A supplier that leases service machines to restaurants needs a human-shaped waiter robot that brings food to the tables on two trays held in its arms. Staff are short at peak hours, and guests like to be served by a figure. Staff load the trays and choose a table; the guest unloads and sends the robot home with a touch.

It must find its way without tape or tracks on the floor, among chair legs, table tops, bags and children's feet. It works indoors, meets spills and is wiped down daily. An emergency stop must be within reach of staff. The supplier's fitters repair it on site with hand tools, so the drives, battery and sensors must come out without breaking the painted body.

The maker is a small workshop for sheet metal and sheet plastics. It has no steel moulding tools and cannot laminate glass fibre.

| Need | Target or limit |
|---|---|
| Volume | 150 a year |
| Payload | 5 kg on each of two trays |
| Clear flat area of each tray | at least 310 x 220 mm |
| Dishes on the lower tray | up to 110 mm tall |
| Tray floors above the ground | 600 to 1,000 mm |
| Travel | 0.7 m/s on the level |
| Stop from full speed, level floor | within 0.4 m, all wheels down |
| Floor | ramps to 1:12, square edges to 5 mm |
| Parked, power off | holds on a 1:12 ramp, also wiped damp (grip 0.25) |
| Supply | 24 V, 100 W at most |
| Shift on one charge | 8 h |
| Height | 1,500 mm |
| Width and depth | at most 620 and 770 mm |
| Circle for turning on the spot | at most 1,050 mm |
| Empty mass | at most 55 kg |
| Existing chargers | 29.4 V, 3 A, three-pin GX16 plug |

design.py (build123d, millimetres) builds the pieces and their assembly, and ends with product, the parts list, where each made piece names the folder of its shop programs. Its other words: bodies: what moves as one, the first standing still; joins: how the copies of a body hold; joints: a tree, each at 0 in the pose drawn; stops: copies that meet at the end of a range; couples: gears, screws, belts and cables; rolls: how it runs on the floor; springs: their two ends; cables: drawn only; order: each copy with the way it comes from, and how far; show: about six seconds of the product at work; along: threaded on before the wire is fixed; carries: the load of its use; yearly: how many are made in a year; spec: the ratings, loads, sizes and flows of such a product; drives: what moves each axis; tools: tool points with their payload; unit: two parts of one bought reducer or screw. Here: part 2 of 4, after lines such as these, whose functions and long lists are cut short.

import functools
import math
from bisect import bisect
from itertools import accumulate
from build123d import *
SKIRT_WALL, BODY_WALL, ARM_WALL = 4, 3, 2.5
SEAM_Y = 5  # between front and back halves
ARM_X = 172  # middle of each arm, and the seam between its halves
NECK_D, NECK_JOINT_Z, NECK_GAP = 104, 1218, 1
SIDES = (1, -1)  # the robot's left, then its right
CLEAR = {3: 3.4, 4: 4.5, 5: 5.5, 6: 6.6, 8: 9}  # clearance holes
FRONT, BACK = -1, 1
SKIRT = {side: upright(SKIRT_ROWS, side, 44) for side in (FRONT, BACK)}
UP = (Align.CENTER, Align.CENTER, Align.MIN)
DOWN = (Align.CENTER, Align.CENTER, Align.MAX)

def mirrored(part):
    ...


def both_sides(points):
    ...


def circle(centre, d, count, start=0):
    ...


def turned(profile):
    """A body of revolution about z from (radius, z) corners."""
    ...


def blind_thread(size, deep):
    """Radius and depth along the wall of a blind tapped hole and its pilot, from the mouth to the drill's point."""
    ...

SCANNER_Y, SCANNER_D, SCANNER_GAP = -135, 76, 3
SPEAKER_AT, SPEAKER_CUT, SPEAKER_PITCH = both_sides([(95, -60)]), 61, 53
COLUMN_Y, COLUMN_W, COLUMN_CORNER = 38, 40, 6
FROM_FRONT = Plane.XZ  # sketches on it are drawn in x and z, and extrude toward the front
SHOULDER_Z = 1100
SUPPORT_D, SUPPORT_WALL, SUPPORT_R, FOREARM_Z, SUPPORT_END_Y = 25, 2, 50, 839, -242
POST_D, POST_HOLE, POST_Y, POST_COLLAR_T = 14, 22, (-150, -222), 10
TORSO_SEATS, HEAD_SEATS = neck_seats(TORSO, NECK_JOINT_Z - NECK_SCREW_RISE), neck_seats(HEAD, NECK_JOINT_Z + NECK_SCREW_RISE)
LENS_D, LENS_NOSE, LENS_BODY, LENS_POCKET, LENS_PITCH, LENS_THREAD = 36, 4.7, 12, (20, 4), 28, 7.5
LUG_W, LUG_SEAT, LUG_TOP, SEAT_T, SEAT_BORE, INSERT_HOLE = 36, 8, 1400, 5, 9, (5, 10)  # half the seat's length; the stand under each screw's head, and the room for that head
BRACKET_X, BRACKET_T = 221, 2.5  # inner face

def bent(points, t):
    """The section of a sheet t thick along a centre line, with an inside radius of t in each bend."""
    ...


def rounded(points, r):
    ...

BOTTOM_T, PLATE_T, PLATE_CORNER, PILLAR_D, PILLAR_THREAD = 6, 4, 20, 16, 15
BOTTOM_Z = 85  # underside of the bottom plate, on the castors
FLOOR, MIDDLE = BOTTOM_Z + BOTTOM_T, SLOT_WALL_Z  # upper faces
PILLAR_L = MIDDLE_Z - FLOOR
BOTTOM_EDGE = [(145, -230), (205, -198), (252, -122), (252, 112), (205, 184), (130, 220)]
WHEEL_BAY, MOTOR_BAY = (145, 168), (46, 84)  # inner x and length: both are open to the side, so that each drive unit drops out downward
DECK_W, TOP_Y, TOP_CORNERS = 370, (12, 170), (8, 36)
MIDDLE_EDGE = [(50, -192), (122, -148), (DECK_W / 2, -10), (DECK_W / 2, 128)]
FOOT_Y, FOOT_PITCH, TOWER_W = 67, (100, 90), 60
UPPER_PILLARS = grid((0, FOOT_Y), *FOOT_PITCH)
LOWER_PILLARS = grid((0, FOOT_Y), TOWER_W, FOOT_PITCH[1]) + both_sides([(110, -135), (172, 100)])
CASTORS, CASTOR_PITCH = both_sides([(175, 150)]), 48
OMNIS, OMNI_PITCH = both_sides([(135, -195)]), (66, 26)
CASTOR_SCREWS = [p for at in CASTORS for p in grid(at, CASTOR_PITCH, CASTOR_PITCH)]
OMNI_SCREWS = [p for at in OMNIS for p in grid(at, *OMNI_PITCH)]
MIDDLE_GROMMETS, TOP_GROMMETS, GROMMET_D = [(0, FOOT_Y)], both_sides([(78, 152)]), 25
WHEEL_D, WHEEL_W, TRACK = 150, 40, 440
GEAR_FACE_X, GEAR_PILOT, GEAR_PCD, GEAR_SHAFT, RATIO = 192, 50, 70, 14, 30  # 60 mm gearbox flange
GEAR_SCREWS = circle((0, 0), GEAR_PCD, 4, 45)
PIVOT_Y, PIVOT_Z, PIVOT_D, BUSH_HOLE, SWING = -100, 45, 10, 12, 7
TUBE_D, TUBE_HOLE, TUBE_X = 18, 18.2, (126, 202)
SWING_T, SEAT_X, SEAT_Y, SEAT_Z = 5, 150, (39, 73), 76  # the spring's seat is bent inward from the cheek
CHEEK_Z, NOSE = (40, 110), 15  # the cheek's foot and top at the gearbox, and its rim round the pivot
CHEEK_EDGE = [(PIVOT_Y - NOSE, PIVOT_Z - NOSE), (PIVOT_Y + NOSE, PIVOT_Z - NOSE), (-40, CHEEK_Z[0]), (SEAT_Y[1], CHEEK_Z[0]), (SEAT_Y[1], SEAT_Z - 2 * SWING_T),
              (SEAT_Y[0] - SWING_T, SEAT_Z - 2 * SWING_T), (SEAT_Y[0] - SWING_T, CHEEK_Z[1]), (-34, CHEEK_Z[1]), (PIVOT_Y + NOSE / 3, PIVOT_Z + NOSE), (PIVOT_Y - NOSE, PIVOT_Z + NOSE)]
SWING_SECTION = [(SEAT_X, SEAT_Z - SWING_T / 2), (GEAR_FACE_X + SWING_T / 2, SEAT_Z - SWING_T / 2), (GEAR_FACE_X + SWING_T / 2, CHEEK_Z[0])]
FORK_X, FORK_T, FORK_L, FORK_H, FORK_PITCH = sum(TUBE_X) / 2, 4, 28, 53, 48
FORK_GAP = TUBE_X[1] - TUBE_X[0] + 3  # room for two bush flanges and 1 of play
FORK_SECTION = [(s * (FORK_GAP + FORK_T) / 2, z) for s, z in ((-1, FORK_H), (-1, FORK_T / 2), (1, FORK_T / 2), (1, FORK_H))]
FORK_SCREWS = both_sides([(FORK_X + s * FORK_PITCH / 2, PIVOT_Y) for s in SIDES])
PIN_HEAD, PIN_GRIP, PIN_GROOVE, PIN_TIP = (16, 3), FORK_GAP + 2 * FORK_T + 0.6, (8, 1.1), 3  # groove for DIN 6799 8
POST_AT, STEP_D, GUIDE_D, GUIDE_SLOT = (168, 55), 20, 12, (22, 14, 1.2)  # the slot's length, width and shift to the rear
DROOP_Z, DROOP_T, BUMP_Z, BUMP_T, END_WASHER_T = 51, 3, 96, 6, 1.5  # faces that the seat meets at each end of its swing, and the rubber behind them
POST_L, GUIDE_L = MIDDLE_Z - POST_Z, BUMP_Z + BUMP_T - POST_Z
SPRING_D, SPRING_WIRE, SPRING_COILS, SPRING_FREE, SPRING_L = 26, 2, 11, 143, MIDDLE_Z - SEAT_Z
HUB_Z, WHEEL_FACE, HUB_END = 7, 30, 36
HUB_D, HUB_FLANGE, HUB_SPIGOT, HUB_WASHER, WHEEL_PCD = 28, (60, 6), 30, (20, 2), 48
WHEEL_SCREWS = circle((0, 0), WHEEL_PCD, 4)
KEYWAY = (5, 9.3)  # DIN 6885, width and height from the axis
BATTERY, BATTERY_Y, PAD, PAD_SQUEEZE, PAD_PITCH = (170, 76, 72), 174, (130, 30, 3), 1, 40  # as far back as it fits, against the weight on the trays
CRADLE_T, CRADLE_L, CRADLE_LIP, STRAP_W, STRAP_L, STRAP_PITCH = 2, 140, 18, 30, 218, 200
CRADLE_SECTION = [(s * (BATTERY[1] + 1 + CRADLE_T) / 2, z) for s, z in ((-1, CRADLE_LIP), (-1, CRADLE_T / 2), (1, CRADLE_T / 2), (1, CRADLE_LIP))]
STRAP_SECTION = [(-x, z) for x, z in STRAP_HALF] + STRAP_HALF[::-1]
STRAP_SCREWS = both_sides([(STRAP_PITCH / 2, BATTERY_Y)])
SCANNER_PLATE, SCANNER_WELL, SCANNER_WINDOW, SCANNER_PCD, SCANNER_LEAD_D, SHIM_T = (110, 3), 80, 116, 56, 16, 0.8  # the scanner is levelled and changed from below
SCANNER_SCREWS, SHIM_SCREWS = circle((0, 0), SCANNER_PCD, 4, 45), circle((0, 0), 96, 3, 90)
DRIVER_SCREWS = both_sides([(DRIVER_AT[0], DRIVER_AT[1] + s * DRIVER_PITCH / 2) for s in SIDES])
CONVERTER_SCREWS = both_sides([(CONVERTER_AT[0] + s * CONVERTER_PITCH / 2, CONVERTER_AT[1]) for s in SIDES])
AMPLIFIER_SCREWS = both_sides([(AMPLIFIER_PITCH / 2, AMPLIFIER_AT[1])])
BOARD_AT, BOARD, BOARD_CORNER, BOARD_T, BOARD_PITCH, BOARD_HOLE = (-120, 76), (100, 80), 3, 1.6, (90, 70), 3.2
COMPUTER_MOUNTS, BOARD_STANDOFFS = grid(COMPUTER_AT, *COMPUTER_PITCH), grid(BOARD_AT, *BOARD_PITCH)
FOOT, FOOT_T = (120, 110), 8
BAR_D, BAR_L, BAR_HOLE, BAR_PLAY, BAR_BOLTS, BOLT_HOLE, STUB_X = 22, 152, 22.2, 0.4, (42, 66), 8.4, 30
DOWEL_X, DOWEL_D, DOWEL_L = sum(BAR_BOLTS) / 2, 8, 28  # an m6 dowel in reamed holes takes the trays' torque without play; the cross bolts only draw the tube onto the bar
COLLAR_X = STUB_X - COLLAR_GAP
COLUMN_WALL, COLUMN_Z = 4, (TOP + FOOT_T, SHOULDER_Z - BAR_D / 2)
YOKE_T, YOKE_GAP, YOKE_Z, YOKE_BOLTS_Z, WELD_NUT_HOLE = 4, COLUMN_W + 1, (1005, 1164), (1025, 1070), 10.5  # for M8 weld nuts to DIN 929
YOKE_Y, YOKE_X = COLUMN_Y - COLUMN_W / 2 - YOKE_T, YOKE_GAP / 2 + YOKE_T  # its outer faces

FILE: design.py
YOKE_SECTION = [(s * (YOKE_GAP + YOKE_T) / 2, z) for s, z in ((-1, COLUMN_W + YOKE_T), (-1, YOKE_T / 2), (1, YOKE_T / 2), (1, COLUMN_W + YOKE_T))]
CAP_W, CAP_Y, CAP_T, NECK_PCD, NECK_LEAD_D = 62, (-28, 62), 6, 44, 16
FLANGE_SCREWS = circle((0, 0), NECK_PCD, 3, 90)
NECK_SCREWS = [(x, SEAM_Y + y) for x, y in FLANGE_SCREWS]
FLANGE_D, FLANGE_Z, FLANGE_WALL, FLANGE_FLOOR, FLANGE_HOLE = NECK_D - 2 * BODY_WALL - 1.5, (YOKE_Z[1] + CAP_T, 1234), 4, 8, 22
NECK_PLUG, NECK_PLUG_Y, NECK_PLUG_PITCH = (16, 26, 22), -28, 36  # on the flange's floor, ahead of its middle
NECK_PLUG_SCREWS = both_sides([(NECK_PLUG_PITCH / 2, NECK_PLUG_Y)])
SUPPORT_Y = COLUMN_Y - BAR_PLAY / 2  # the cross bolts draw each tube against the back of the bar
POST_SPIGOT, POST_THREAD = 10, 14
RAIL_Z, RAIL_PITCH = 400, 20
SIDE_CLIPS_Z, BACK_CLIPS_Z, CLIP_Y, PLUG_Y, PLUG_Z, PLUG_PITCH = (480, 660, 840), (520, 680, 820), 6, 42, 1045, 64

# Tabs that carry the skirt. They are screwed to the plate first; the skirt's cone centres on them and is bonded there, so that their holes always meet
TAB_T, TAB_W, TAB_FOOT, TAB_LEG, TAB_SCREW = 5, 20, 34, 40, 22
FLANK_BOND, TAIL_BOND, NOSE_BOND = 0.5, 0.6, 0.4  # the adhesive is thickest at the middle of a tab, where the skirt curves away from it
TAB_LEAN, NOSE_LEAN, FLANK_TAB_Y, TAIL_TAB_X, NOSE_TAB_X = 10.6, 4.9, (-128, 104), 116, 70


def tab_section(lean):
    lean = math.radians(lean)
    knee = -TAB_T / 2 * (math.tan(lean) + 1 / math.cos(lean))
    return [(-TAB_FOOT, TAB_T / 2), (knee, TAB_T / 2), (knee - TAB_LEG * math.sin(lean), TAB_T / 2 + TAB_LEG * math.cos(lean))]


def tab_places(half, lean, bond, **where):
    """A pair of tabs stands on the bottom plate with its legs against the inside of the skirt."""
    rise = TAB_T + TAB_LEG / 2
    seat = SKIRT[half].seat(FLOOR + rise, inset=SKIRT_WALL + bond, **where)
    out = Vector(seat.z_dir.X, seat.z_dir.Y).normalized()
    knee = seat.origin + out * rise * math.tan(math.radians(lean))
    return [Plane((s * knee.X, knee.Y, FLOOR), (s * out.X, out.Y, 0), (0, 0, 1)).location for s in SIDES]


TABS = tab_places(FRONT, TAB_LEAN, FLANK_BOND, y=FLANK_TAB_Y[0]) + tab_places(BACK, TAB_LEAN, FLANK_BOND, y=FLANK_TAB_Y[1]) + tab_places(BACK, TAB_LEAN, TAIL_BOND, x=TAIL_TAB_X)
NOSE_TABS = tab_places(FRONT, NOSE_LEAN, NOSE_BOND, x=NOSE_TAB_X)
TAB_SCREWS = [tuple((at * Pos(-TAB_SCREW, 0)).position)[:2] for at in TABS + NOSE_TABS]


def pierced(outline, *rows):
    """An outline with rows of (diameter, places) cut out of it. Holes of a screw's own size are tapped."""
    with BuildSketch(mode=Mode.PRIVATE) as blank:
        add(outline)
        for d, places in rows:
            with Locations(*places):
                Circle(d / 2, mode=Mode.SUBTRACT)
    return blank.sketch


def symmetric(half, r):
    """A rounded outline from its left corners, front to back."""
    return rounded(half + [(-x, y) for x, y in half[::-1]], r)


def make_bottom_plate():
    with BuildPart() as plate:
        with BuildSketch() as blank:
            add(symmetric(BOTTOM_EDGE, PLATE_CORNER))
            for near, length in (WHEEL_BAY, MOTOR_BAY):
                with Locations(*both_sides([(near + TRACK / 2, 0)])):
                    Rectangle(TRACK, length, mode=Mode.SUBTRACT)
            fillet([v for v in blank.vertices() if abs(v.Y) < WHEEL_BAY[1] / 2 + 1], BOTTOM_T)
            add(pierced(blank.sketch, (CLEAR[8], LOWER_PILLARS), (CLEAR[5], TAB_SCREWS), (6, CASTOR_SCREWS + OMNI_SCREWS + FORK_SCREWS), (4, STRAP_SCREWS), (SCANNER_WINDOW, [(0, SCANNER_Y)])), mode=Mode.REPLACE)
        extrude(amount=BOTTOM_T)
    return plate.part


def make_middle_plate():
    with BuildPart() as plate:
        extrude(pierced(symmetric(MIDDLE_EDGE, PLATE_CORNER), (CLEAR[8], LOWER_PILLARS + UPPER_PILLARS), (CLEAR[6], both_sides([POST_AT])), (GROMMET_D, MIDDLE_GROMMETS),
                        (SCANNER_WELL, [(0, SCANNER_Y)]), (4, DRIVER_SCREWS + [(x, SCANNER_Y + y) for x, y in SHIM_SCREWS])), PLATE_T)
    return plate.part


def make_top_plate():
    with BuildSketch() as deck:
        with Locations((0, sum(TOP_Y) / 2)):
            Rectangle(DECK_W, TOP_Y[1] - TOP_Y[0])
        for end, r in zip((0, -1), TOP_CORNERS):
            fillet(deck.vertices().group_by(Axis.Y)[end], r)
    with BuildPart() as plate:
        extrude(pierced(deck.sketch, (CLEAR[8], UPPER_PILLARS), (GROMMET_D, TOP_GROMMETS), (4, COMPUTER_MOUNTS + AMPLIFIER_SCREWS + CONVERTER_SCREWS), (3, BOARD_STANDOFFS)), PLATE_T)
    return plate.part


def tapped_both_ends(outside, size):
    """A turned post from its outside (radius, z) corners, with a blind thread in each end."""
    hole, length = blind_thread(size, PILLAR_THREAD), outside[-1][1]
    return turned([*hole[::-1], *outside, *[(r, length - z) for r, z in hole]])


def make_pillar():
    r = PILLAR_D / 2
    return tapped_both_ends([(r - 0.5, 0), (r, 0.5), (r, PILLAR_L - 0.5), (r - 0.5, PILLAR_L)], 8)


def make_spring_post():
    """It hangs from the middle plate; z = 0 is its lower end."""
    r, guide = STEP_D / 2, GUIDE_D / 2
    return tapped_both_ends([(guide - 0.5, 0), (guide, 0.5), (guide, GUIDE_L), (r, GUIDE_L), (r, POST_L - 0.5), (r - 0.5, POST_L)], 6)


def rubber_washer(thick):
    with BuildPart() as washer:
        Cylinder(STEP_D / 2, thick, align=UP)
        Hole(GUIDE_D / 2)
    return washer.part


def make_droop_washer():
    return rubber_washer(DROOP_T)


def make_bump_washer():
    return rubber_washer(BUMP_T)


def make_spring():
    with BuildPart() as spring:
        Cylinder(SPRING_D / 2, SPRING_L, align=UP)
        Hole(SPRING_D / 2 - SPRING_WIRE)
    return spring.part


@functools.cache
def make_left_swing_arm():
    (front, back), (slot_l, slot_w, slot_shift), cheek = SEAT_Y, GUIDE_SLOT, Plane.YZ.offset(GEAR_FACE_X)
    with BuildPart() as arm:
        with BuildSketch(cheek) as side:
            Polygon(*CHEEK_EDGE, align=None)
            fillet([v for v in side.vertices() if v.X < 0], NOSE - 3)
            fillet(side.vertices().group_by(Axis.Y)[-1].sort_by(Axis.X)[-1], SWING_T)
            with Locations((front - SWING_T / 2, SEAT_Z - 2 * SWING_T)):  # bend relief
                SlotOverall(2 * SWING_T, SWING_T, rotation=90, mode=Mode.SUBTRACT)
            with Locations((PIVOT_Y, PIVOT_Z)):
                Circle(TUBE_HOLE / 2, mode=Mode.SUBTRACT)
            with Locations((0, WHEEL_D / 2)):
                Circle(GEAR_PILOT / 2 + 0.2, mode=Mode.SUBTRACT)
                with Locations(*GEAR_SCREWS):
                    Circle(CLEAR[5] / 2, mode=Mode.SUBTRACT)
        extrude(amount=SWING_T)
        extrude(FROM_FRONT.offset(-back) * bent(SWING_SECTION, SWING_T), back - front, dir=(0, -1, 0))
        fillet(arm.edges().filter_by(Axis.Z).group_by(Axis.X)[0], SWING_T)
        with BuildSketch(Plane.XY.offset(SEAT_Z)):
            with Locations((POST_AT[0], POST_AT[1] + slot_shift)):
                SlotOverall(slot_l, slot_w, rotation=90)
        extrude(amount=-SWING_T, mode=Mode.SUBTRACT)
    return arm.part


def make_right_swing_arm():
    return mirrored(make_left_swing_arm())


def make_pivot_tube():
    """Welded through the swing arm, and then reamed for the bushes."""
    r, bore, length = TUBE_D / 2, BUSH_HOLE / 2, TUBE_X[1] - TUBE_X[0]
    return turned([(bore, 0), (r - 0.5, 0), (r, 0.5), (r, length - 0.5), (r - 0.5, length), (bore, length)])


def make_pivot_fork():
    """It hangs under the bottom plate; z = 0 is the face that lies on it."""
    with BuildPart() as fork:
        extrude(FROM_FRONT * bent(FORK_SECTION, FORK_T), FORK_L / 2, both=True)
        fillet(fork.edges().filter_by(Axis.X).group_by(Axis.Z)[-1], 12)
        with GridLocations(FORK_PITCH, 0, 2, 1):
            Hole(CLEAR[6] / 2)
        with Locations(Plane.YZ * Pos(0, BOTTOM_Z - PIVOT_Z)):
            Cylinder(PIVOT_D / 2, 2 * FORK_GAP, mode=Mode.SUBTRACT)
    return fork.part


def make_pivot_pin():
    (head, high), (groove, wide), r = PIN_HEAD, PIN_GROOVE, PIVOT_D / 2 - 0.025
    tip = -PIN_GRIP - wide - PIN_TIP
    return turned([(0, high), (head / 2 - 0.5, high), (head / 2, high - 0.5), (head / 2, 0), (r, 0), (r, -PIN_GRIP), (groove / 2, -PIN_GRIP), (groove / 2, -PIN_GRIP - wide), (r, -PIN_GRIP - wide), (r, tip + 1), (r - 1, tip), (0, tip)])


def make_wheel_hub():
    """An end screw holds it against the collar of the gearbox's shaft."""
    neck, bore, (flange, thick), spigot = HUB_D / 2, GEAR_SHAFT / 2, HUB_FLANGE, HUB_SPIGOT / 2 - 0.025
    back = WHEEL_FACE - thick
    with BuildPart() as hub:
        add(turned([(bore, HUB_Z + 0.5), (bore + 0.5, HUB_Z), (neck - 0.5, HUB_Z), (neck, HUB_Z + 0.5), (neck, back), (flange / 2 - 0.5, back), (flange / 2, back + 0.5), (flange / 2, WHEEL_FACE - 0.5),
                    (flange / 2 - 0.5, WHEEL_FACE), (spigot, WHEEL_FACE), (spigot, HUB_END - 0.5), (spigot - 0.5, HUB_END), (bore, HUB_END)]))
        Box(KEYWAY[1], KEYWAY[0], 2 * HUB_END, align=(Align.MIN, Align.CENTER, Align.MIN), mode=Mode.SUBTRACT)
        with Locations(*WHEEL_SCREWS):
            Hole(5 / 2)  # M5
    return hub.part


def make_battery_cradle():
    with BuildPart() as cradle:
        extrude(FROM_FRONT * bent(CRADLE_SECTION, CRADLE_T), CRADLE_L / 2, both=True)
        fillet(cradle.edges().filter_by(Axis.X).group_by(Axis.Z)[-1], 4)
        with BuildSketch():  # ears under the strap's feet
            RectangleRounded(STRAP_W, STRAP_L, 4)
            with GridLocations(0, STRAP_PITCH, 1, 2):
                Circle(CLEAR[4] / 2, mode=Mode.SUBTRACT)
        extrude(amount=CRADLE_T)
    return cradle.part


def make_battery_strap():
    with BuildPart() as strap:
        extrude(FROM_FRONT * bent(STRAP_SECTION, CRADLE_T), STRAP_W / 2, both=True)
        fillet([e for k in (0, -1) for e in strap.edges().filter_by(Axis.Z).group_by(Axis.X)[k]], 4)
        with GridLocations(STRAP_PITCH, 0, 2, 1):
            Hole(CLEAR[4] / 2)
    return strap.part


def make_battery_pad():
    with BuildPart() as pad:
        with BuildSketch():
            RectangleRounded(*PAD[:2], 3)
        extrude(amount=PAD[2])
    return pad.part


def make_scanner_plate():
    with BuildPart() as plate:
        extrude(pierced(Face(Wire.make_circle(SCANNER_PLATE[0] / 2)), (SCANNER_LEAD_D, [(0, 0)]), (CLEAR[3], SCANNER_SCREWS), (CLEAR[4], SHIM_SCREWS)), SCANNER_PLATE[1])
    return plate.part


def shell_tab(lean):
    with BuildPart() as tab:
        extrude(FROM_FRONT * bent(tab_section(lean), TAB_T), TAB_W / 2, both=True)
        with Locations((-TAB_SCREW, 0)):
            Cylinder(5 / 2, 3 * TAB_T, mode=Mode.SUBTRACT)  # M5
    return tab.part


def make_skirt_tab():
    return shell_tab(TAB_LEAN)


def make_nose_tab():
    return shell_tab(NOSE_LEAN)


def make_column_foot():
    with BuildPart() as foot:
        with BuildSketch():
            RectangleRounded(*FOOT, 10)
            with GridLocations(*FOOT_PITCH, 2, 2):
                Circle(CLEAR[8] / 2, mode=Mode.SUBTRACT)
        extrude(amount=FOOT_T)
    return foot.part


# Tapped M4 holes in the column's walls, for the rail and the cable clips: place, and the way out
COLUMN_HOLES = [*[((s * RAIL_PITCH / 2, COLUMN_W / 2, RAIL_Z), (0, 1, 0)) for s in SIDES],
                *[((s * COLUMN_W / 2, CLIP_Y, z), (s, 0, 0)) for s in SIDES for z in SIDE_CLIPS_Z],
                *[((-CLIP_Y, COLUMN_W / 2, z), (0, 1, 0)) for z in BACK_CLIPS_Z]]


def make_column():
    with BuildPart() as column:
        with BuildSketch(Plane.XY.offset(COLUMN_Z[0])):
            RectangleRounded(COLUMN_W, COLUMN_W, COLUMN_CORNER)
            offset(amount=-COLUMN_WALL, mode=Mode.SUBTRACT)
        extrude(amount=COLUMN_Z[1] - COLUMN_Z[0])
        with Locations(*[FROM_FRONT * Pos(0, z) for z in YOKE_BOLTS_Z]):
            Cylinder(CLEAR[8] / 2, 2 * COLUMN_W, mode=Mode.SUBTRACT)
        with Locations(*[Plane(at, z_dir=out) for at, out in COLUMN_HOLES]):
            Cylinder(4 / 2, 3 * COLUMN_WALL, mode=Mode.SUBTRACT)
    return column.part


def make_yoke():
    """A channel round the front of the column; y is the height over the shoulder bar, and z points to the rear."""
    low, high = (z - SHOULDER_Z for z in YOKE_Z)
    with BuildPart() as yoke:
        extrude(FROM_FRONT.offset(-high) * bent(YOKE_SECTION, YOKE_T), high - low, dir=(0, -1, 0))
        chamfer(yoke.edges().filter_by(Axis.X).group_by(Axis.Z)[-1].group_by(Axis.Y)[0], 4)
        with Locations(*[(0, z - SHOULDER_Z) for z in YOKE_BOLTS_Z]):
            Hole(WELD_NUT_HOLE / 2)
        with BuildSketch(Plane.YZ):
            with Locations((0, COLUMN_Y - YOKE_Y)):
                Circle(BAR_HOLE / 2)
            with Locations((PLUG_Z - SHOULDER_Z, PLUG_Y - YOKE_Y)), GridLocations(PLUG_PITCH, 0, 2, 1):
                Circle(4 / 2)  # M4
        extrude(amount=YOKE_X, both=True, mode=Mode.SUBTRACT)
    return yoke.part


def make_column_cap():
    front, back = CAP_Y
    outline = rounded([(-CAP_W / 2, front), (CAP_W / 2, front), (CAP_W / 2, back), (-CAP_W / 2, back)], 6)
    with BuildPart() as cap:
        extrude(pierced(outline, (NECK_LEAD_D, [(0, SEAM_Y)]), (5, NECK_SCREWS)), CAP_T)
    return cap.part


def make_shoulder_bar():
    """Welded through the yoke; the forearm supports slide over its ends, and their dowels draw them just off the collar."""
    r, end = (SUPPORT_D - 2 * SUPPORT_WALL - BAR_PLAY) / 2, BAR_L / 2
    half = [(BAR_D / 2, COLLAR_X), (r, COLLAR_X), (r, end - 1), (r - 1, end), (0, end)]
    with BuildPart() as bar:
        add(turned([(a, -z) for a, z in half[::-1]] + half))
        with Locations(*[Plane((0, 0, s * z), z_dir=(1, 0, 0)) for s in SIDES for z in BAR_BOLTS]):
            Cylinder(8 / 2, 2 * BAR_D, mode=Mode.SUBTRACT)  # M8
        with Locations(*[Plane((0, 0, s * DOWEL_X), z_dir=(1, 0, 0)) for s in SIDES]):
            Cylinder(DOWEL_D / 2, 2 * BAR_D, mode=Mode.SUBTRACT)
    return bar.part


SUPPORT_PATH = [(STUB_X, SUPPORT_Y, SHOULDER_Z), (ARM_X, SUPPORT_Y, SHOULDER_Z), (ARM_X, SUPPORT_Y, FOREARM_Z), (ARM_X, SUPPORT_END_Y, FOREARM_Z)]


@functools.cache
def make_left_support():
    with BuildPart() as support:
        with BuildLine() as path:
            FilletPolyline(*SUPPORT_PATH, radius=SUPPORT_R)
        with BuildSketch(Plane(SUPPORT_PATH[0], z_dir=(1, 0, 0))):
            Circle(SUPPORT_D / 2)
            Circle(SUPPORT_D / 2 - SUPPORT_WALL, mode=Mode.SUBTRACT)
        sweep(path=path.line)
        with Locations(*[Plane((x, SUPPORT_Y, SHOULDER_Z), z_dir=(0, 1, 0)) for x in BAR_BOLTS]):
            Cylinder(BOLT_HOLE / 2, 2 * SUPPORT_D, mode=Mode.SUBTRACT)
        with Locations(Plane((DOWEL_X, SUPPORT_Y, SHOULDER_Z), z_dir=(0, 1, 0))):
            Cylinder(DOWEL_D / 2, 2 * SUPPORT_D, mode=Mode.SUBTRACT)
        with Locations(*[Plane((ARM_X, y, FOREARM_Z), z_dir=(1, 0, 0)) for y in POST_Y]):
            Cylinder(POST_SPIGOT / 2, 2 * SUPPORT_D, mode=Mode.SUBTRACT)
    return support.part


def make_right_support():
    return mirrored(make_left_support())


def make_hand_post():
    """z = 0 is the face that the bracket is screwed to."""
    r, spigot, shoulder = POST_D / 2, POST_SPIGOT / 2 - 0.05, ARM_X + SUPPORT_D / 2 - BRACKET_X
    tip = shoulder - SUPPORT_D
    return turned([*[(a, -z) for a, z in blind_thread(6, POST_THREAD)[::-1]], (r - 0.5, 0), (r, -0.5), (r, shoulder), (spigot, shoulder), (spigot, tip + 0.5), (spigot - 0.5, tip), (0, tip)])


FLANGE_AT = Pos(0, SEAM_Y, FLANGE_Z[0])
FLANGE_SEATS = [FLANGE_AT.inverse() * seat.location for seat in TORSO_SEATS + HEAD_SEATS]


def make_neck_flange():
    r, high, bore = FLANGE_D / 2, FLANGE_Z[1] - FLANGE_Z[0], FLANGE_D / 2 - FLANGE_WALL
    with BuildPart() as flange:
        add(turned([(FLANGE_HOLE / 2, 0), (r - 0.5, 0), (r, 0.5), (r, high - 1), (r - 1, high), (bore + 0.5, high), (bore, high - 0.5), (bore, FLANGE_FLOOR), (FLANGE_HOLE / 2, FLANGE_FLOOR)]))
        with Locations(*FLANGE_SCREWS):
            Hole(CLEAR[5] / 2)
        with Locations(*NECK_PLUG_SCREWS):
            Hole(4 / 2)  # M4
        with Locations(*FLANGE_SEATS):
            Cylinder(3 / 2, 20, mode=Mode.SUBTRACT)  # M3
    return flange.part


def make_main_board():
    with BuildPart() as board:
        with BuildSketch():
            RectangleRounded(*BOARD, BOARD_CORNER)
            with GridLocations(*BOARD_PITCH, 2, 2):
                Circle(BOARD_HOLE / 2, mode=Mode.SUBTRACT)
        extrude(amount=BOARD_T)
    return board.part


def make_eye_board():
    with BuildPart() as board:
        Cylinder(LENS_D / 2, BOARD_T, align=UP)
        with GridLocations(LENS_PITCH, 0, 2, 1):
            Hole(BOARD_HOLE / 2)
    return board.part


# ---------------------------------------------------------------- Units as sold
# Swivel castor, 65 mm wheel
CASTOR_D = 65  # wheel diameter
CASTOR_W = 22  # tread width
CASTOR_H = BOTTOM_Z  # total height, floor to plate top
CASTOR_PL = 60  # plate length
CASTOR_PW = 60  # plate width
CASTOR_PT = 2  # plate thickness
CASTOR_HX = CASTOR_PITCH  # bolt holes apart, along the plate's length
CASTOR_HY = CASTOR_PITCH  # bolt holes apart, along its width
CASTOR_HOLE = 6.2  # bolt hole
CASTOR_OFF = 20  # axle behind the swivel axis
CASTOR_HUB = 27  # hub length, between the fork's legs
CASTOR_AXLE = 6  # axle bolt
CASTOR_T = 2  # fork sheet thickness
CASTOR_RACE = 40  # diameter of the swivel bearing
CASTOR_RH = 8  # height of the swivel bearing


def make_castor_plate():
    with BuildPart() as plate:
        with Locations((0, 0, -CASTOR_PT / 2)):
            Box(CASTOR_PL, CASTOR_PW, CASTOR_PT)
        fillet(plate.edges().filter_by(Axis.Z), 2.5 * CASTOR_PT)
        with GridLocations(CASTOR_HX, CASTOR_HY, 2, 2):
            Hole(CASTOR_HOLE / 2)
        with Locations((0, 0, -CASTOR_PT)):  # upper ball race
            Cone(0.36 * CASTOR_RACE, 0.46 * CASTOR_RACE, 0.45 * CASTOR_RH, rotation=(180, 0, 0), align=UP)
        floor = CASTOR_PT + CASTOR_RH + CASTOR_T
        with Locations((0, 0, -floor / 2 - 0.2)):  # king pin, riveted under the fork
            Cylinder(CASTOR_AXLE / 2 + 1, floor + 0.4 - CASTOR_PT)
        with Locations((0, 0, -floor - 0.2)):
            Cone(0.8 * CASTOR_AXLE + 1, 0.6 * CASTOR_AXLE, 0.3 * CASTOR_AXLE, rotation=(180, 0, 0), align=UP)
        Cylinder(0.8 * CASTOR_AXLE, CASTOR_PT, mode=Mode.SUBTRACT)  # the pin's head lies sunk in the plate
    return plate.part


def make_castor_fork():
    top, axle = -CASTOR_PT - CASTOR_RH, CASTOR_D / 2 - CASTOR_H
    with BuildPart() as fork:
        with BuildSketch(Plane.YZ):  # bent sheet: a crown and two legs
            with Locations((0, top - CASTOR_H)):
                RectangleRounded(CASTOR_HUB + 2 * CASTOR_T, 2 * CASTOR_H, 2.5 * CASTOR_T)
                RectangleRounded(CASTOR_HUB, 2 * CASTOR_H - 2 * CASTOR_T, 1.5 * CASTOR_T, mode=Mode.SUBTRACT)
        extrude(amount=2 * CASTOR_D, both=True)
        with BuildSketch(Plane.XZ):  # outline from the side
            with Locations((-CASTOR_OFF, axle)):
                Circle(1.3 * CASTOR_AXLE)
            with Locations((0, top - CASTOR_RH / 2)):
                Rectangle(CASTOR_RACE, CASTOR_RH)
            make_hull()
        extrude(amount=CASTOR_D, both=True, mode=Mode.INTERSECT)
        with Locations((0, 0, top)):  # lower ball race
            Cone(CASTOR_RACE / 2, 0.46 * CASTOR_RACE, 0.5 * CASTOR_RH, align=UP)
        with Locations((0, 0, top)):
            Cylinder(CASTOR_AXLE / 2 + 1.1, 3 * CASTOR_RH, mode=Mode.SUBTRACT)
        with Locations(Location((-CASTOR_OFF, 0, axle), (90, 0, 0))):
            Cylinder(CASTOR_AXLE / 2, CASTOR_HUB + 2 * CASTOR_T + 1.6 * CASTOR_AXLE)
        for side in (-1, 1):  # bolt head and nut
            with BuildSketch(Plane((-CASTOR_OFF, side * (CASTOR_HUB / 2 + CASTOR_T), axle), (1, 0, 0), (0, side, 0))):
                RegularPolygon(0.8 * CASTOR_AXLE, 6, major_radius=False)
            extrude(amount=0.65 * CASTOR_AXLE)
    return fork.part


def make_castor_wheel():
    with BuildPart() as wheel:
        with Locations(Location((-CASTOR_OFF, 0, CASTOR_D / 2 - CASTOR_H), (90, 0, 0))):
            Cylinder(CASTOR_D / 2, CASTOR_W)
        fillet(wheel.edges().filter_by(GeomType.CIRCLE), 0.16 * CASTOR_W)
        for side in (-1, 1):
            with Locations(Location((-CASTOR_OFF, side * CASTOR_W / 2, CASTOR_D / 2 - CASTOR_H), (90, 0, 0))):
                Cylinder(0.38 * CASTOR_D, 0.06 * CASTOR_W, mode=Mode.SUBTRACT)  # the rim lies in from the tread
                Cylinder(0.33 * CASTOR_D, 0.6 * CASTOR_W, mode=Mode.SUBTRACT)
        with Locations(Location((-CASTOR_OFF, 0, CASTOR_D / 2 - CASTOR_H), (90, 0, 0))):
            Cylinder(0.9 * CASTOR_AXLE + 2, CASTOR_HUB - 0.4)
            Cylinder(CASTOR_AXLE / 2 + 0.1, 2 * CASTOR_HUB, mode=Mode.SUBTRACT)
    return wheel.part


# Omni wheel in a fixed fork; z = 0 is the plate's top, and the axle runs along x. Its rollers turn on their own pins, and are drawn as one with the hub
OMNI_D, OMNI_W, OMNI_AXLE, OMNI_PLATE, OMNI_T, OMNI_PLAY = 75, 36, 8, (80, 44), 3, 1
ROLLERS, ROLLER_D, ROLLER_L, ROLLER_PIN = 6, 17, 22, 4  # in each of two rows
OMNI_AXLE_AT = Plane((0, 0, OMNI_D / 2 - CASTOR_H), (0, 0, 1), (1, 0, 0))


def make_omni_fork():
    inside = OMNI_W / 2 + OMNI_PLAY
    with BuildPart() as fork:
        with BuildSketch():
            RectangleRounded(*OMNI_PLATE, 5)
            with GridLocations(*OMNI_PITCH, 2, 2):
                Circle(CLEAR[6] / 2, mode=Mode.SUBTRACT)
        extrude(amount=-OMNI_T)
        for s in SIDES:
            with BuildSketch(Plane.YZ.offset(s * inside)):
                with Locations((0, OMNI_AXLE_AT.origin.Z)):
                    Circle(1.3 * OMNI_AXLE)
                Rectangle(OMNI_PLATE[1], OMNI_T, align=(Align.CENTER, Align.MAX))
                make_hull()
            extrude(amount=s * OMNI_T)
            with BuildSketch(OMNI_AXLE_AT.offset(s * (inside + OMNI_T))):  # bolt head and nut
                RegularPolygon(0.8 * OMNI_AXLE, 6, major_radius=False)
            extrude(amount=s * 0.65 * OMNI_AXLE)
        with Locations(OMNI_AXLE_AT):
            Cylinder(OMNI_AXLE / 2, 2 * inside)
    return fork.part


def make_omni_wheel():
    r, half = OMNI_D / 2, ROLLER_L / 2
    pins = r - ROLLER_D / 2
    end = math.sqrt(r * r - half * half) - pins
    with BuildPart(mode=Mode.PRIVATE) as roller:
        with BuildSketch():
            with BuildLine():
                ThreePointArc((end, -half), (ROLLER_D / 2, 0), (end, half))
                Polyline((end, half), (0, half), (0, -half), (end, -half))
            make_face()
        revolve(axis=Axis.Y)
        Cylinder(ROLLER_PIN / 2, ROLLER_L + 4, rotation=(90, 0, 0))
    with BuildPart() as wheel:
        for s, start in zip(SIDES, (0, 180 / ROLLERS)):
            row = OMNI_AXLE_AT.offset(s * OMNI_W / 4)
            with BuildSketch(row):
                Circle(r - 2)
                with PolarLocations(pins, ROLLERS, start):
                    Rectangle(ROLLER_D + 1, ROLLER_L + 1, mode=Mode.SUBTRACT)
            extrude(amount=ROLLER_PIN, both=True)
            with Locations(row), PolarLocations(pins, ROLLERS, start):
                add(roller.part)
        with Locations(OMNI_AXLE_AT):
            Cylinder(2 * OMNI_AXLE, OMNI_W + 2 * OMNI_PLAY - 0.4)
            Cylinder(OMNI_AXLE / 2 + 0.1, 2 * OMNI_W, mode=Mode.SUBTRACT)
    return wheel.part


# Emergency stop button, 22 mm
STOP_D = 22  # threaded body in the hole
STOP_COLLAR = 29.5  # collar diameter
STOP_COLLAR_H = 11  # collar height
STOP_HEAD = 40  # mushroom head diameter
STOP_HEAD_H = 19  # head height
STOP_RISE = 39  # head's top above the panel
STOP_TRAVEL = 5  # travel to the latch
STOP_PANEL = 2  # panel thickness that it is drawn for
STOP_MAX_PANEL = 5  # thickest panel
STOP_NUT = 29  # fixing ring diameter
STOP_NUT_H = 6  # fixing ring height
STOP_DEEP = 47  # depth behind the panel's front
STOP_BLOCK_W = 10  # width of one contact block
STOP_BLOCK_L = 38  # length of the contact blocks
STOP_BLOCKS = 2  # contact blocks side by side
STOP_SCREW = 5.5  # head of a terminal screw, turned from behind


def make_stop_body():
    with BuildPart() as body:
        Cylinder(STOP_COLLAR / 2, STOP_COLLAR_H, align=UP)
        fillet(body.edges().group_by(Axis.Z)[-1], 1.2)
        Cylinder(STOP_D / 2, STOP_MAX_PANEL + STOP_NUT_H + 2, rotation=(180, 0, 0), align=UP)
        with Locations((0, 0, STOP_COLLAR_H)):
            Cylinder(0.41 * STOP_D + 0.15, 2 * STOP_TRAVEL + 2, mode=Mode.SUBTRACT)  # the head's stem slides here
    return body.part


def make_stop_head():
    with BuildPart() as head:
        with Locations((0, 0, STOP_RISE - STOP_HEAD_H / 2)):
            Cylinder(STOP_HEAD / 2, STOP_HEAD_H)
        fillet(head.edges().group_by(Axis.Z)[-1], 0.5 * STOP_HEAD_H)
        fillet(head.edges().group_by(Axis.Z)[0], 1.5)
        with Locations((0, 0, STOP_COLLAR_H - 0.8)):
            Cylinder(0.41 * STOP_D, STOP_RISE - STOP_COLLAR_H - 2, align=UP)
        with BuildSketch(Plane.XY.offset(STOP_RISE)):  # arrows that show the way to turn
            for a in (0, 120, 240):
                SlotArc(CenterArc((0, 0), 0.19 * STOP_HEAD, a, 60), 0.035 * STOP_HEAD)
            with PolarLocations(0.19 * STOP_HEAD, 3):
                RegularPolygon(0.07 * STOP_HEAD, 3, rotation=30)
        extrude(amount=-0.7, mode=Mode.SUBTRACT)
    return head.part


def make_stop_nut():
    with BuildPart() as nut:
        with Locations((0, 0, -STOP_PANEL - STOP_NUT_H / 2)):
            Cylinder(STOP_NUT / 2, STOP_NUT_H)
            with PolarLocations(STOP_NUT / 2, 12):
                Cylinder(0.05 * STOP_NUT, STOP_NUT_H, mode=Mode.SUBTRACT)
            Cylinder(STOP_D / 2, STOP_NUT_H, mode=Mode.SUBTRACT)
    return nut.part


def make_stop_contacts():
    top = -STOP_MAX_PANEL - STOP_NUT_H - 2
    with BuildPart() as contacts:
        with Locations((0, 0, top - 3)):
            Box(STOP_COLLAR, STOP_COLLAR, 6)  # coupling on the body's end
        fillet(contacts.edges().filter_by(Axis.Z), 2)
        with Locations((0, 0, (top - 6 - STOP_DEEP) / 2)):
            with GridLocations(STOP_BLOCK_W, 0, STOP_BLOCKS, 1):
                Box(STOP_BLOCK_W - 0.3, STOP_BLOCK_L, STOP_DEEP + top - 6)
        with GridLocations(STOP_BLOCK_W, STOP_BLOCK_L, STOP_BLOCKS, 2):
            with Locations((0, 0, 8 - STOP_DEEP)):
                Box(4.5, 12, 4.5, mode=Mode.SUBTRACT)  # the wire goes in at the block's end
        with GridLocations(STOP_BLOCK_W, STOP_BLOCK_L - 10, STOP_BLOCKS, 2):
            with Locations((0, 0, -STOP_DEEP)):
                Cylinder(STOP_SCREW / 2 + 0.5, 6, mode=Mode.SUBTRACT)
            with Locations((0, 0, 2.2 - STOP_DEEP)):
                Cylinder(STOP_SCREW / 2, 2.4)  # terminal screw, sunk
            with Locations((0, 0, 1 - STOP_DEEP)):
                Box(STOP_SCREW, 1, 1.6, mode=Mode.SUBTRACT)
    return contacts.part


# Latching push button, 19 mm
POWER_BARREL = 19  # barrel thread, major diameter
POWER_HEAD = 22  # head diameter
POWER_HEAD_H = 2  # head height
POWER_BUTTON = 14.5  # button diameter
POWER_RAISE = 0.3  # how far the button stands above the head
POWER_TRAVEL = 2.5  # button travel
POWER_THREAD_L = 16  # threaded length behind the panel's front
POWER_DEPTH = 30  # depth behind the panel's front, without the tabs
POWER_TABS = [[-4.75, 0], [0, 0], [4.75, 0]]  # tabs' places, x and y
POWER_TAB_L = 7  # tab length
POWER_NUT = 22  # nut across flats
POWER_PANEL = 2  # panel thickness for which the nut is drawn


def make_power_body():
    with BuildPart() as body:
        with Locations((0, 0, POWER_HEAD_H / 2)):
            Cylinder(POWER_HEAD / 2, POWER_HEAD_H)
        chamfer(body.edges().sort_by(Axis.Z)[-1], 0.8)
        with Locations((0, 0, -POWER_THREAD_L / 2)):
            Cylinder(POWER_BARREL / 2, POWER_THREAD_L)
        with Locations((0, 0, -POWER_DEPTH / 2)):
            Cylinder(POWER_BARREL / 2 - 1, POWER_DEPTH)  # plastic switch block
        with Locations(*[(x, y, -POWER_DEPTH - POWER_TAB_L / 2) for x, y in POWER_TABS]):
            Box(0.5, 2.8, POWER_TAB_L)
        with Locations(*[Location((x, y, -POWER_DEPTH - POWER_TAB_L + 2), (0, 90, 0)) for x, y in POWER_TABS]):
            Cylinder(0.6, 1, mode=Mode.SUBTRACT)
        with Locations((0, 0, POWER_HEAD_H - 2.6 - POWER_TRAVEL)):
            Cylinder(POWER_BUTTON / 2 + 0.1, 9, align=UP, mode=Mode.SUBTRACT)
    return body.part


def make_power_button():
    with BuildPart() as button:
        with Locations((0, 0, POWER_HEAD_H - 2.5)):
            Cylinder(POWER_BUTTON / 2, 2.5 + POWER_RAISE, align=UP)
        fillet(button.edges().sort_by(Axis.Z)[-1], 0.25)
    return button.part


def make_power_nut():
    with BuildPart() as nut:
        with BuildSketch(Plane.XY.offset(-POWER_PANEL)):
            RegularPolygon(POWER_NUT / 2, 6, major_radius=False)
            Circle(POWER_BARREL / 2 + 0.04, mode=Mode.SUBTRACT)
        extrude(amount=-3)
    return nut.part


# GX16 socket with a long thread and three pins: plus, minus, and a pilot that the charger's plug bridges to minus; z = 0 is the panel's back
SOCKET_THREAD, SOCKET_FRONT, SOCKET_FLANGE, SOCKET_BACK, SOCKET_BORE, SOCKET_CUP = 16, 12.5, (19, 2.5), 7.5, 13.2, 4.5
SOCKET_PIN, SOCKET_PINS, SOCKET_NUT, SOCKET_CAP = 2, circle((0, 0), 7.6, 3, 90), (18, 2), (19, 7, 2)  # the cap's diameter, mouth and top


def make_socket():
    r, (flange, thick) = SOCKET_THREAD / 2, SOCKET_FLANGE
    with BuildPart() as socket:
        add(turned([(0, -SOCKET_BACK), (r, -SOCKET_BACK), (r, -thick), (flange / 2, -thick), (flange / 2, 0), (r, 0), (r, SOCKET_FRONT), (SOCKET_BORE / 2, SOCKET_FRONT), (SOCKET_BORE / 2, 1), (0, 1)]))
        with Locations((0, 0, -SOCKET_BACK - SOCKET_CUP)), Locations(*SOCKET_PINS):
            Cylinder(SOCKET_PIN / 2, SOCKET_CUP + SOCKET_BACK + SOCKET_FRONT - 2, align=UP)
    return socket.part


def make_socket_nut():
    with BuildPart() as nut:
        with BuildSketch(Plane.XY.offset(SKIRT_WALL)):
            RegularPolygon(SOCKET_NUT[0] / 2, 6, major_radius=False)
            Circle(SOCKET_THREAD / 2, mode=Mode.SUBTRACT)
        extrude(amount=SOCKET_NUT[1])
    return nut.part


def make_socket_cap():
    (d, mouth, thick), r = SOCKET_CAP, SOCKET_THREAD / 2
    return turned([(r, mouth), (d / 2, mouth), (d / 2, SOCKET_FRONT + thick - 1), (d / 2 - 1, SOCKET_FRONT + thick), (0, SOCKET_FRONT + thick), (0, SOCKET_FRONT), (r, SOCKET_FRONT)])


# Loudspeaker, 66 mm
SPEAKER_W = 66  # frame's width, both ways
SPEAKER_DEEP = 33  # depth behind the flange
SPEAKER_HOLE = 3.6  # screw hole

SPEAKER_TRAY = 19  # basket depth
SPEAKER_MAG = 45  # magnet diameter
SPEAKER_MAG_T = 8  # magnet thickness
SPEAKER_MAG_ID = 22  # magnet's hole
SPEAKER_PLATE = 3  # thickness of each steel plate at the magnet


def make_speaker_frame():
    a, b = SPEAKER_CUT / 2 - 1.5, min(SPEAKER_MAG / 2 + 3, SPEAKER_CUT / 2 - 2)
    with BuildPart() as frame:
        with BuildSketch(Plane.XZ):  # 0.8 mm sheet, pressed to a bowl
            with BuildLine():
                Polyline((0, -SPEAKER_TRAY), (b, -SPEAKER_TRAY), (a + 0.9, 0), (a + 0.9, 0.8), (a, 0.8), (b - 0.9, -SPEAKER_TRAY + 0.8), (0, -SPEAKER_TRAY + 0.8), close=True)
            make_face()
        revolve(axis=Axis.Z)
        with PolarLocations((a + b) / 2, 4):
            with Locations((0, 0, -SPEAKER_TRAY * 0.48)):
                Box(12, SPEAKER_CUT * 0.42, SPEAKER_TRAY * 0.5, mode=Mode.SUBTRACT)  # windows behind the cone
        with BuildSketch():
            with BuildSketch(mode=Mode.PRIVATE) as rounds:
                Circle(SPEAKER_W / 2)
                with GridLocations(SPEAKER_PITCH, SPEAKER_PITCH, 2, 2):
                    Circle(SPEAKER_HOLE)
            make_hull(rounds.sketch.edges())
            Circle(a, mode=Mode.SUBTRACT)
            with GridLocations(SPEAKER_PITCH, SPEAKER_PITCH, 2, 2):
                Circle(SPEAKER_HOLE / 2, mode=Mode.SUBTRACT)
        extrude(amount=0.8)
        with Locations((0, 0, -SPEAKER_TRAY), (0, 0, -SPEAKER_TRAY - SPEAKER_PLATE - SPEAKER_MAG_T)):
            Cylinder(SPEAKER_MAG / 2 - 1, SPEAKER_PLATE, align=DOWN)
        with Locations((0, 0, -SPEAKER_TRAY)):
            Cylinder(SPEAKER_MAG_ID / 2 - 2, SPEAKER_DEEP - SPEAKER_TRAY, align=DOWN)  # the pole
    return frame.part


def make_speaker_magnet():
    with BuildPart() as magnet:
        with Locations((0, 0, -SPEAKER_TRAY - SPEAKER_PLATE)):
            Cylinder(SPEAKER_MAG / 2, SPEAKER_MAG_T, align=DOWN)
            Cylinder(SPEAKER_MAG_ID / 2, SPEAKER_MAG_T, align=DOWN, mode=Mode.SUBTRACT)
        chamfer(magnet.edges().filter_by(GeomType.CIRCLE), 0.5)
    return magnet.part


def make_speaker_cone():
    a, c, low, roll = SPEAKER_CUT / 2 - 1.5, SPEAKER_MAG_ID / 2 - 1.4, -SPEAKER_TRAY + 2.5, 0.08 * SPEAKER_W
    with BuildPart() as cone:
        with BuildSketch(Plane.XZ):  # edge, half-round roll, cone and dust cap: one curve drawn twice, 0.4 mm apart
            with BuildLine():
                for z in (0.8, 1.2):
                    Line((a + 1.5, z), (a - 0.5, z))
                    ThreePointArc((a - 0.5, z), (a - 0.5 - roll / 2, z + 0.35 * roll), (a - 0.5 - roll, z))
                    Line((a - 0.5 - roll, z), (c, low + z))
                    ThreePointArc((c, low + z), (c / 2, low + z + 0.26 * c), (0, low + z + 0.35 * c))
                Line((a + 1.5, 0.8), (a + 1.5, 1.2))
                Line((0, low + 0.35 * c + 0.8), (0, low + 0.35 * c + 1.2))
            make_face()
        revolve(axis=Axis.Z)
        with BuildSketch(Plane.XY.offset(0.8)):  # the card ring that holds the edge down
            Circle(SPEAKER_W / 2 - 0.5)
            Circle(a + 0.5, mode=Mode.SUBTRACT)
            with GridLocations(SPEAKER_PITCH, SPEAKER_PITCH, 2, 2):
                Circle(SPEAKER_HOLE, mode=Mode.SUBTRACT)
        extrude(amount=1.2)
    return cone.part


def make_speaker_terminals():
    inner = SPEAKER_MAG / 2 - 0.9
    long = min(SPEAKER_CUT / 2 - 0.8, SPEAKER_MAG / 2 + 8) - inner  # so that the tags pass the cut-out
    with BuildPart() as terminals:
        with Locations((0, -inner, -SPEAKER_TRAY)):
            Box(10, 2.8, 1, align=(Align.CENTER, Align.MAX, Align.MAX))  # fibre board under the bowl's floor
        with Locations((-3, -inner, -SPEAKER_TRAY - 1), (3, -inner, -SPEAKER_TRAY - 1)):
            Box(2.4, long, 0.5, align=(Align.CENTER, Align.MAX, Align.MAX))
    return terminals.part


# Flanged bush
BUSH_BORE = PIVOT_D  # shaft diameter
BUSH_OD = BUSH_HOLE  # housing bore
BUSH_L = 7  # length in all, flange included
BUSH_FLANGE = 18  # flange diameter
BUSH_T = 1  # flange thickness
BUSH_CH = 0.8  # length of the lead-in outside


def make_bush():
    with BuildPart() as bush:
        with Locations((0, 0, BUSH_T - BUSH_L)):
            Cylinder(BUSH_OD / 2, BUSH_L, align=UP)
        chamfer(bush.edges().filter_by(GeomType.CIRCLE).sort_by(Axis.Z)[0], BUSH_CH, BUSH_CH * math.tan(math.radians(30)), reference=bush.faces().filter_by(GeomType.CYLINDER)[0])
        Cylinder(BUSH_FLANGE / 2, BUSH_T, align=UP)
        Cylinder(BUSH_BORE / 2, 3 * BUSH_L, mode=Mode.SUBTRACT)
        rims = bush.edges().filter_by(GeomType.CIRCLE)
        chamfer(rims.group_by(Axis.Z)[-1].sort_by(SortBy.RADIUS)[0], 0.3 * BUSH_T)
        fillet(rims.group_by(Axis.Z)[-1].sort_by(SortBy.RADIUS)[-1], 0.2 * BUSH_T)
    return bush.part


# Parallel key DIN 6885
KEY_B = KEYWAY[0]  # width
KEY_H = 5  # height
KEY_L = 20  # length over the round ends
KEY_CHAMFER = 0.3  # chamfer of the long edges


def make_key():
    with BuildPart() as key:
        with BuildSketch():
            SlotOverall(KEY_L, KEY_B)
        extrude(amount=KEY_H)
        chamfer(key.faces().sort_by(Axis.Z)[0].edges() + key.faces().sort_by(Axis.Z)[-1].edges(), KEY_CHAMFER)
    return key.part


# Nylon P-clip
CLIP_D = 8  # diameter of the cable or bundle that it holds
CLIP_W = 10  # width of the band
CLIP_T = 1.2  # thickness of the band
CLIP_BEND = 1  # inner radius of the upper leg's bend
CLIP_HOLE = 4.4  # screw hole
CLIP_HX = 12  # from the cable's axis to the screw
CLIP_END = 17  # from the cable's axis to the legs' end


def make_cable_clip():
    r, b = CLIP_D / 2 + CLIP_T / 2, CLIP_BEND + CLIP_T / 2  # to the middle of the band: the loop, the upper leg's bend
    zl, zu = r + CLIP_T / 2, 1.5 * CLIP_T + 0.2
    fall = math.asin((zl - zu - b) / (r + b))
    xb = (r + b) * math.cos(fall)
    deg = math.degrees(fall)
    with BuildPart() as band:
        with BuildLine(Plane.XZ) as path:
            Line((CLIP_END, CLIP_T / 2), (0, CLIP_T / 2))
            CenterArc((0, zl), r, -90, -270 - deg)
            CenterArc((xb, zu + b), b, 180 - deg, 90 + deg)
            Line((xb, zu), (CLIP_END, zu))
        with BuildSketch(Plane(origin=(CLIP_END, 0, CLIP_T / 2), x_dir=(0, 1, 0), z_dir=(-1, 0, 0))):
            Rectangle(CLIP_W, CLIP_T)
        sweep(path=path.line)
        with Locations((CLIP_HX, 0)):
            Cylinder(CLIP_HOLE / 2, 10, mode=Mode.SUBTRACT)
        fillet(band.edges().filter_by(Axis.Z).group_by(Axis.X)[-1], 0.4 * CLIP_W)  # the legs' rounded ends
    return band.part


# Hexagon standoff
STANDOFF_M = 3  # both threads, major diameter
STANDOFF_PITCH = 0.5  # thread pitch
STANDOFF_L = 8  # length of the hexagon, the height that it gives
STANDOFF_STUD = 6  # stud length
STANDOFF_AF = 5.5  # width across flats
STANDOFF_DEPTH = 6  # female thread depth


def make_standoff():
    with BuildPart() as standoff:
        Cylinder(0.59 * STANDOFF_AF, STANDOFF_L, align=UP)
        chamfer(standoff.edges().filter_by(GeomType.CIRCLE), 0.08 * STANDOFF_AF)  # turned ends, which cut the hexagon's corners
        with BuildSketch():
            RegularPolygon(STANDOFF_AF / 2, 6, major_radius=False, rotation=30)
        extrude(amount=STANDOFF_L, mode=Mode.INTERSECT)
        with Locations((0, 0, STANDOFF_L)):
            Cylinder(STANDOFF_M / 2, STANDOFF_DEPTH, align=DOWN, mode=Mode.SUBTRACT)  # female thread, at its major diameter
        Cylinder(STANDOFF_M / 2 - 0.65 * STANDOFF_PITCH, 1.5 * STANDOFF_PITCH, align=DOWN)  # undercut
        with Locations((0, 0, -1.5 * STANDOFF_PITCH)):
            Cylinder(STANDOFF_M / 2, STANDOFF_STUD - 1.5 * STANDOFF_PITCH, align=DOWN)  # stud
        chamfer(standoff.edges().group_by(Axis.Z)[0], 0.6 * STANDOFF_PITCH)
    return standoff.part


# Rubber mount
MOUNT_D = 15  # diameter
MOUNT_H = 15  # height over the plates, without studs
MOUNT_THREAD = 4  # thread, major diameter
MOUNT_PLATE = 1.5  # thickness of the plates
MOUNT_STUD = 10  # stud below the lower plate
MOUNT_NUT = 4  # depth of the tapped hole in the upper plate


def make_mount_stud():
    with BuildPart() as plate:
        Cylinder(MOUNT_D / 2 - 0.3, MOUNT_PLATE, align=UP)
        Cylinder(MOUNT_THREAD / 2, MOUNT_STUD, align=DOWN)
        chamfer(plate.faces().sort_by(Axis.Z)[0].edges(), 0.5)
    return plate.part


def make_mount_plate():
    with BuildPart() as plate:
        with Locations((0, 0, MOUNT_H)):
            Cylinder(MOUNT_D / 2 - 0.3, MOUNT_PLATE, align=DOWN)
            Cylinder(MOUNT_THREAD / 2 + 1, MOUNT_NUT + 1, align=DOWN)  # a closed bush, buried in the rubber
            Cylinder(MOUNT_THREAD / 2, MOUNT_NUT, align=DOWN, mode=Mode.SUBTRACT)
    return plate.part


def make_mount_rubber():
    with BuildPart() as rubber:
        with Locations((0, 0, MOUNT_H / 2)):
            Cylinder(MOUNT_D / 2, MOUNT_H - 2 * MOUNT_PLATE)
        with Locations((0, 0, MOUNT_H)):
            Cylinder(MOUNT_THREAD / 2 + 1, MOUNT_NUT + 1, align=DOWN, mode=Mode.SUBTRACT)
    return rubber.part


# Open nylon snap bushing for cables; z = 0 is the plate's top
GROMMET_WALL, GROMMET_FLANGE, GROMMET_BARB, GROMMET_SLIT = 1.5, 2, 0.5, 4


def make_grommet(hole, panel):
    r, bore, flange, thick = hole / 2 - 0.1, hole / 2 - GROMMET_WALL, hole + 2 * GROMMET_FLANGE, GROMMET_WALL
    with BuildPart() as grommet:
        add(turned([(bore + 0.5, thick), (flange / 2, thick), (flange / 2, 0), (r, 0), (r, -panel - 0.1), (r + GROMMET_BARB, -panel - 0.1), (r - 0.5, -panel - 4), (bore, -panel - 4), (bore, thick - 0.5)]))
        with Locations((0, flange / 2)):
            Box(GROMMET_SLIT, flange, 30, mode=Mode.SUBTRACT)  # open, so that it closes to pass the hole
    return grommet.part


# Screws: head diameter, head height, key
CAP_HEADS = {5: (8.5, 5, 4), 8: (13, 8, 6)}
BUTTON_HEADS = {3: (5.7, 1.65, 2), 4: (7.6, 2.2, 2.5), 5: (9.5, 2.75, 3), 6: (10.5, 3.3, 4), 8: (14, 4.4, 5)}
SUNK_HEAD = (6.72, 1.86, 2)
LOCK_NUTS = {3: (5.5, 2.4, 4), 4: (7, 3.2, 5), 6: (10, 5.2, 7)}  # across flats, height of the hexagon, height over the nylon insert


def screw(d, length, head, key, socket):
    """A shank under a head of (radius, z) corners, with a hexagon socket."""
    with BuildPart() as part:
        add(turned([(0, -length), (0.4 * d, -length), (d / 2, 0.1 * d - length), *head, (0, head[-1][1])]))
        with BuildSketch(Plane.XY.offset(head[-1][1])):
            RegularPolygon(key / 2, 6, major_radius=False)
        extrude(amount=-socket, mode=Mode.SUBTRACT)
    return part.part


@functools.cache
def make_cap_screw(d, length):
    head, high, key = CAP_HEADS[d]
    return screw(d, length, [(d / 2, 0), (head / 2, 0), (head / 2, 0.9 * high), (0.45 * head, high)], key, 0.55 * high)


@functools.cache
def make_button_screw(d, length):
    head, high, key = BUTTON_HEADS[d]
    return screw(d, length, [(d / 2, 0), (head / 2, 0), (head / 2, 0.15 * high), (0.42 * head, 0.55 * high), (0.62 * key, high)], key, 0.6 * high)


def make_neck_screw():
    head, high, key = SUNK_HEAD
    return screw(3, 8, [(3 / 2, -high), (head / 2, 0)], key, 1.1)


def make_camera_screw():
    d, length, head, high = 2.9, 9.5, 5.5, 2.4
    return turned([(0, -length), (0.3, -length), (d / 2, 0.8 * d - length), (d / 2, 0), (head / 2, 0), (head / 2, 0.6 * high), (head / 3, high), (0, high)])


def ring(outer, inner, z0, z1):
    return turned([(inner / 2, z0), (outer / 2, z0), (outer / 2, z1), (inner / 2, z1)])


def hexagon_nut(d, flats, high, collar):
    with BuildPart() as nut:
        with BuildSketch():
            RegularPolygon(flats / 2, 6, major_radius=False)
            Circle(d / 2, mode=Mode.SUBTRACT)
        extrude(amount=high)
        add(collar)
    return nut.part


@functools.cache
def make_lock_nut(d):
    flats, high, top = LOCK_NUTS[d]
    return hexagon_nut(d, flats, high, turned([(d / 2, high), (0.47 * flats, high), (0.4 * flats, top), (d / 2, top)]))


WELD_NUT = (14, 6.5)


def make_weld_nut():
    return hexagon_nut(8, *WELD_NUT, ring(WELD_NUT_HOLE - 0.2, 8, -0.9, 0))


def make_post_washer():
    return ring(STEP_D, 6.4, 0, END_WASHER_T)


def make_hub_washer():
    return ring(HUB_WASHER[0], 5.3, 0, HUB_WASHER[1])


def make_shim():
    return ring(9, 4.3, 0, SHIM_T)


def make_dowel():
    r, lead = DOWEL_D / 2, DOWEL_D / 10
    return turned([(0, 0), (r - lead, 0), (r, lead), (r, DOWEL_L - lead), (r - lead, DOWEL_L), (0, DOWEL_L)])


def make_insert():
    return ring(INSERT_HOLE[0], 4, -8, 0)


def make_pin_clip():
    with BuildPart() as clip:
        add(ring(16, PIN_GROOVE[0], 0, 1))
        Box(10, 6.6, 4, align=(Align.MIN, Align.CENTER, Align.CENTER), mode=Mode.SUBTRACT)
    return clip.part


# Geared servo motor in a 60 mm frame; z = 0 is the gearbox's face, x points up
GEAR_FRAME, GEAR_CORNERS, GEAR_FLANGE, PILOT_L, SHAFT_L, SHAFT_THREAD, KEY_Z = 60, 78, 12, 5, 35, 12.5, 22
MOTOR_Z, BRAKE_Z, ENCODER_Z, TAIL_Z = accumulate((-46, -56, -25, -13))  # where each begins
BRAKE_D, ENCODER_D, OUTLET = 46, 44, (12, 16, 11)
MOTOR_OUTLET, BRAKE_OUTLET, ENCODER_OUTLET = (GEAR_FRAME / 2 + 5, BRAKE_Z + 12), (BRAKE_D / 2 + 4, ENCODER_Z + 12), (ENCODER_D / 2 + 4, TAIL_Z + 6.5)  # x and z


def square_frame(z0, z1):
    with BuildPart(mode=Mode.PRIVATE) as frame:
        with BuildSketch(Plane.XY.offset(z0)):
            Rectangle(GEAR_FRAME, GEAR_FRAME)
            Circle(GEAR_CORNERS / 2, mode=Mode.INTERSECT)
        extrude(amount=z1 - z0)
    return frame.part


def with_outlet(body, outlet):
    with BuildPart() as part:
        add(body)
        with Locations((outlet[0], 0, outlet[1])):
            Box(*OUTLET)
    return part.part


def make_gearbox_case():
    with BuildPart() as case:
        add(square_frame(-GEAR_FLANGE, 0))
        add(square_frame(MOTOR_Z, MOTOR_Z + 8))
        add(turned([(0, MOTOR_Z), (GEAR_FRAME / 2 - 1, MOTOR_Z), (GEAR_FRAME / 2 - 1, 0), (GEAR_PILOT / 2 - 0.02, 0), (GEAR_PILOT / 2 - 0.02, PILOT_L), (0, PILOT_L)]))
        add(turned([(0, MOTOR_Z), (23, MOTOR_Z), (23, -GEAR_FLANGE), (10, -GEAR_FLANGE), (10, PILOT_L), (0, PILOT_L)]), mode=Mode.SUBTRACT)
        with Locations(*GEAR_SCREWS):
            Cylinder(5 / 2, GEAR_FLANGE, align=DOWN, mode=Mode.SUBTRACT)  # M5
    return case.part


def make_gearbox_output():
    shaft = GEAR_SHAFT / 2 - 0.01
    with BuildPart() as output:  # planet carrier and shaft
        add(turned([(0, MOTOR_Z + 18), (5.1, MOTOR_Z + 18), (5.1, MOTOR_Z + 0.1), (22.5, MOTOR_Z + 0.1), (22.5, -GEAR_FLANGE - 0.1), (9.95, -GEAR_FLANGE - 0.1), (9.95, HUB_Z), (shaft, HUB_Z), (shaft, SHAFT_L - 0.5), (shaft - 0.5, SHAFT_L), (0, SHAFT_L)]))
        with Locations((0, 0, SHAFT_L)):
            Cylinder(5 / 2, SHAFT_THREAD, align=DOWN, mode=Mode.SUBTRACT)  # M5
        with BuildSketch(KEY_AT):
            SlotOverall(KEY_L, KEY_B)
        extrude(amount=KEY_H, mode=Mode.SUBTRACT)
    return output.part


KEY_AT = Plane((GEAR_SHAFT / 2 - 3, 0, KEY_Z), (0, 0, 1), (1, 0, 0))


def make_motor_stator():
    with BuildPart() as stator:
        add(with_outlet(square_frame(BRAKE_Z, MOTOR_Z), MOTOR_OUTLET))
        add(turned([(0, BRAKE_Z), (3.05, BRAKE_Z), (3.05, BRAKE_Z + 6), (15.4, BRAKE_Z + 6), (15.4, MOTOR_Z - 6), (5.05, MOTOR_Z - 6), (5.05, MOTOR_Z), (0, MOTOR_Z)]), mode=Mode.SUBTRACT)
    return stator.part


def make_motor_rotor():
    """Rear shaft, magnets, and the sun pinion that reaches into the carrier."""
    return turned([(0, TAIL_Z + 4), (3, TAIL_Z + 4), (3, BRAKE_Z + 6.1), (15, BRAKE_Z + 6.1), (15, MOTOR_Z - 6.1), (5, MOTOR_Z - 6.1), (5, MOTOR_Z + 17), (0, MOTOR_Z + 17)])


def make_brake_body():
    return with_outlet(turned([(5.5, ENCODER_Z), (BRAKE_D / 2, ENCODER_Z), (BRAKE_D / 2, BRAKE_Z), (17.5, BRAKE_Z), (17.5, BRAKE_Z - 4.4), (5.5, BRAKE_Z - 4.4)]), BRAKE_OUTLET)


def make_brake_disc():
    return ring(33, 6, BRAKE_Z - 4.2, BRAKE_Z - 0.2)


def make_encoder_cover():
    return with_outlet(turned([(0, TAIL_Z), (ENCODER_D / 2, TAIL_Z), (ENCODER_D / 2, ENCODER_Z), (18, ENCODER_Z), (18, TAIL_Z + 2), (0, TAIL_Z + 2)]), ENCODER_OUTLET)


def make_encoder_disc():
    return turned([(3, TAIL_Z + 4), (6, TAIL_Z + 4), (6, TAIL_Z + 8), (15, TAIL_Z + 8), (15, TAIL_Z + 9), (3, TAIL_Z + 9)])


RIM_D, RIM_WALL, WEB_T = 124, 5, 6
WHEEL_Z = [TRACK / 2 - GEAR_FACE_X + s * WHEEL_W / 2 - WHEEL_FACE for s in (-1, 1)]
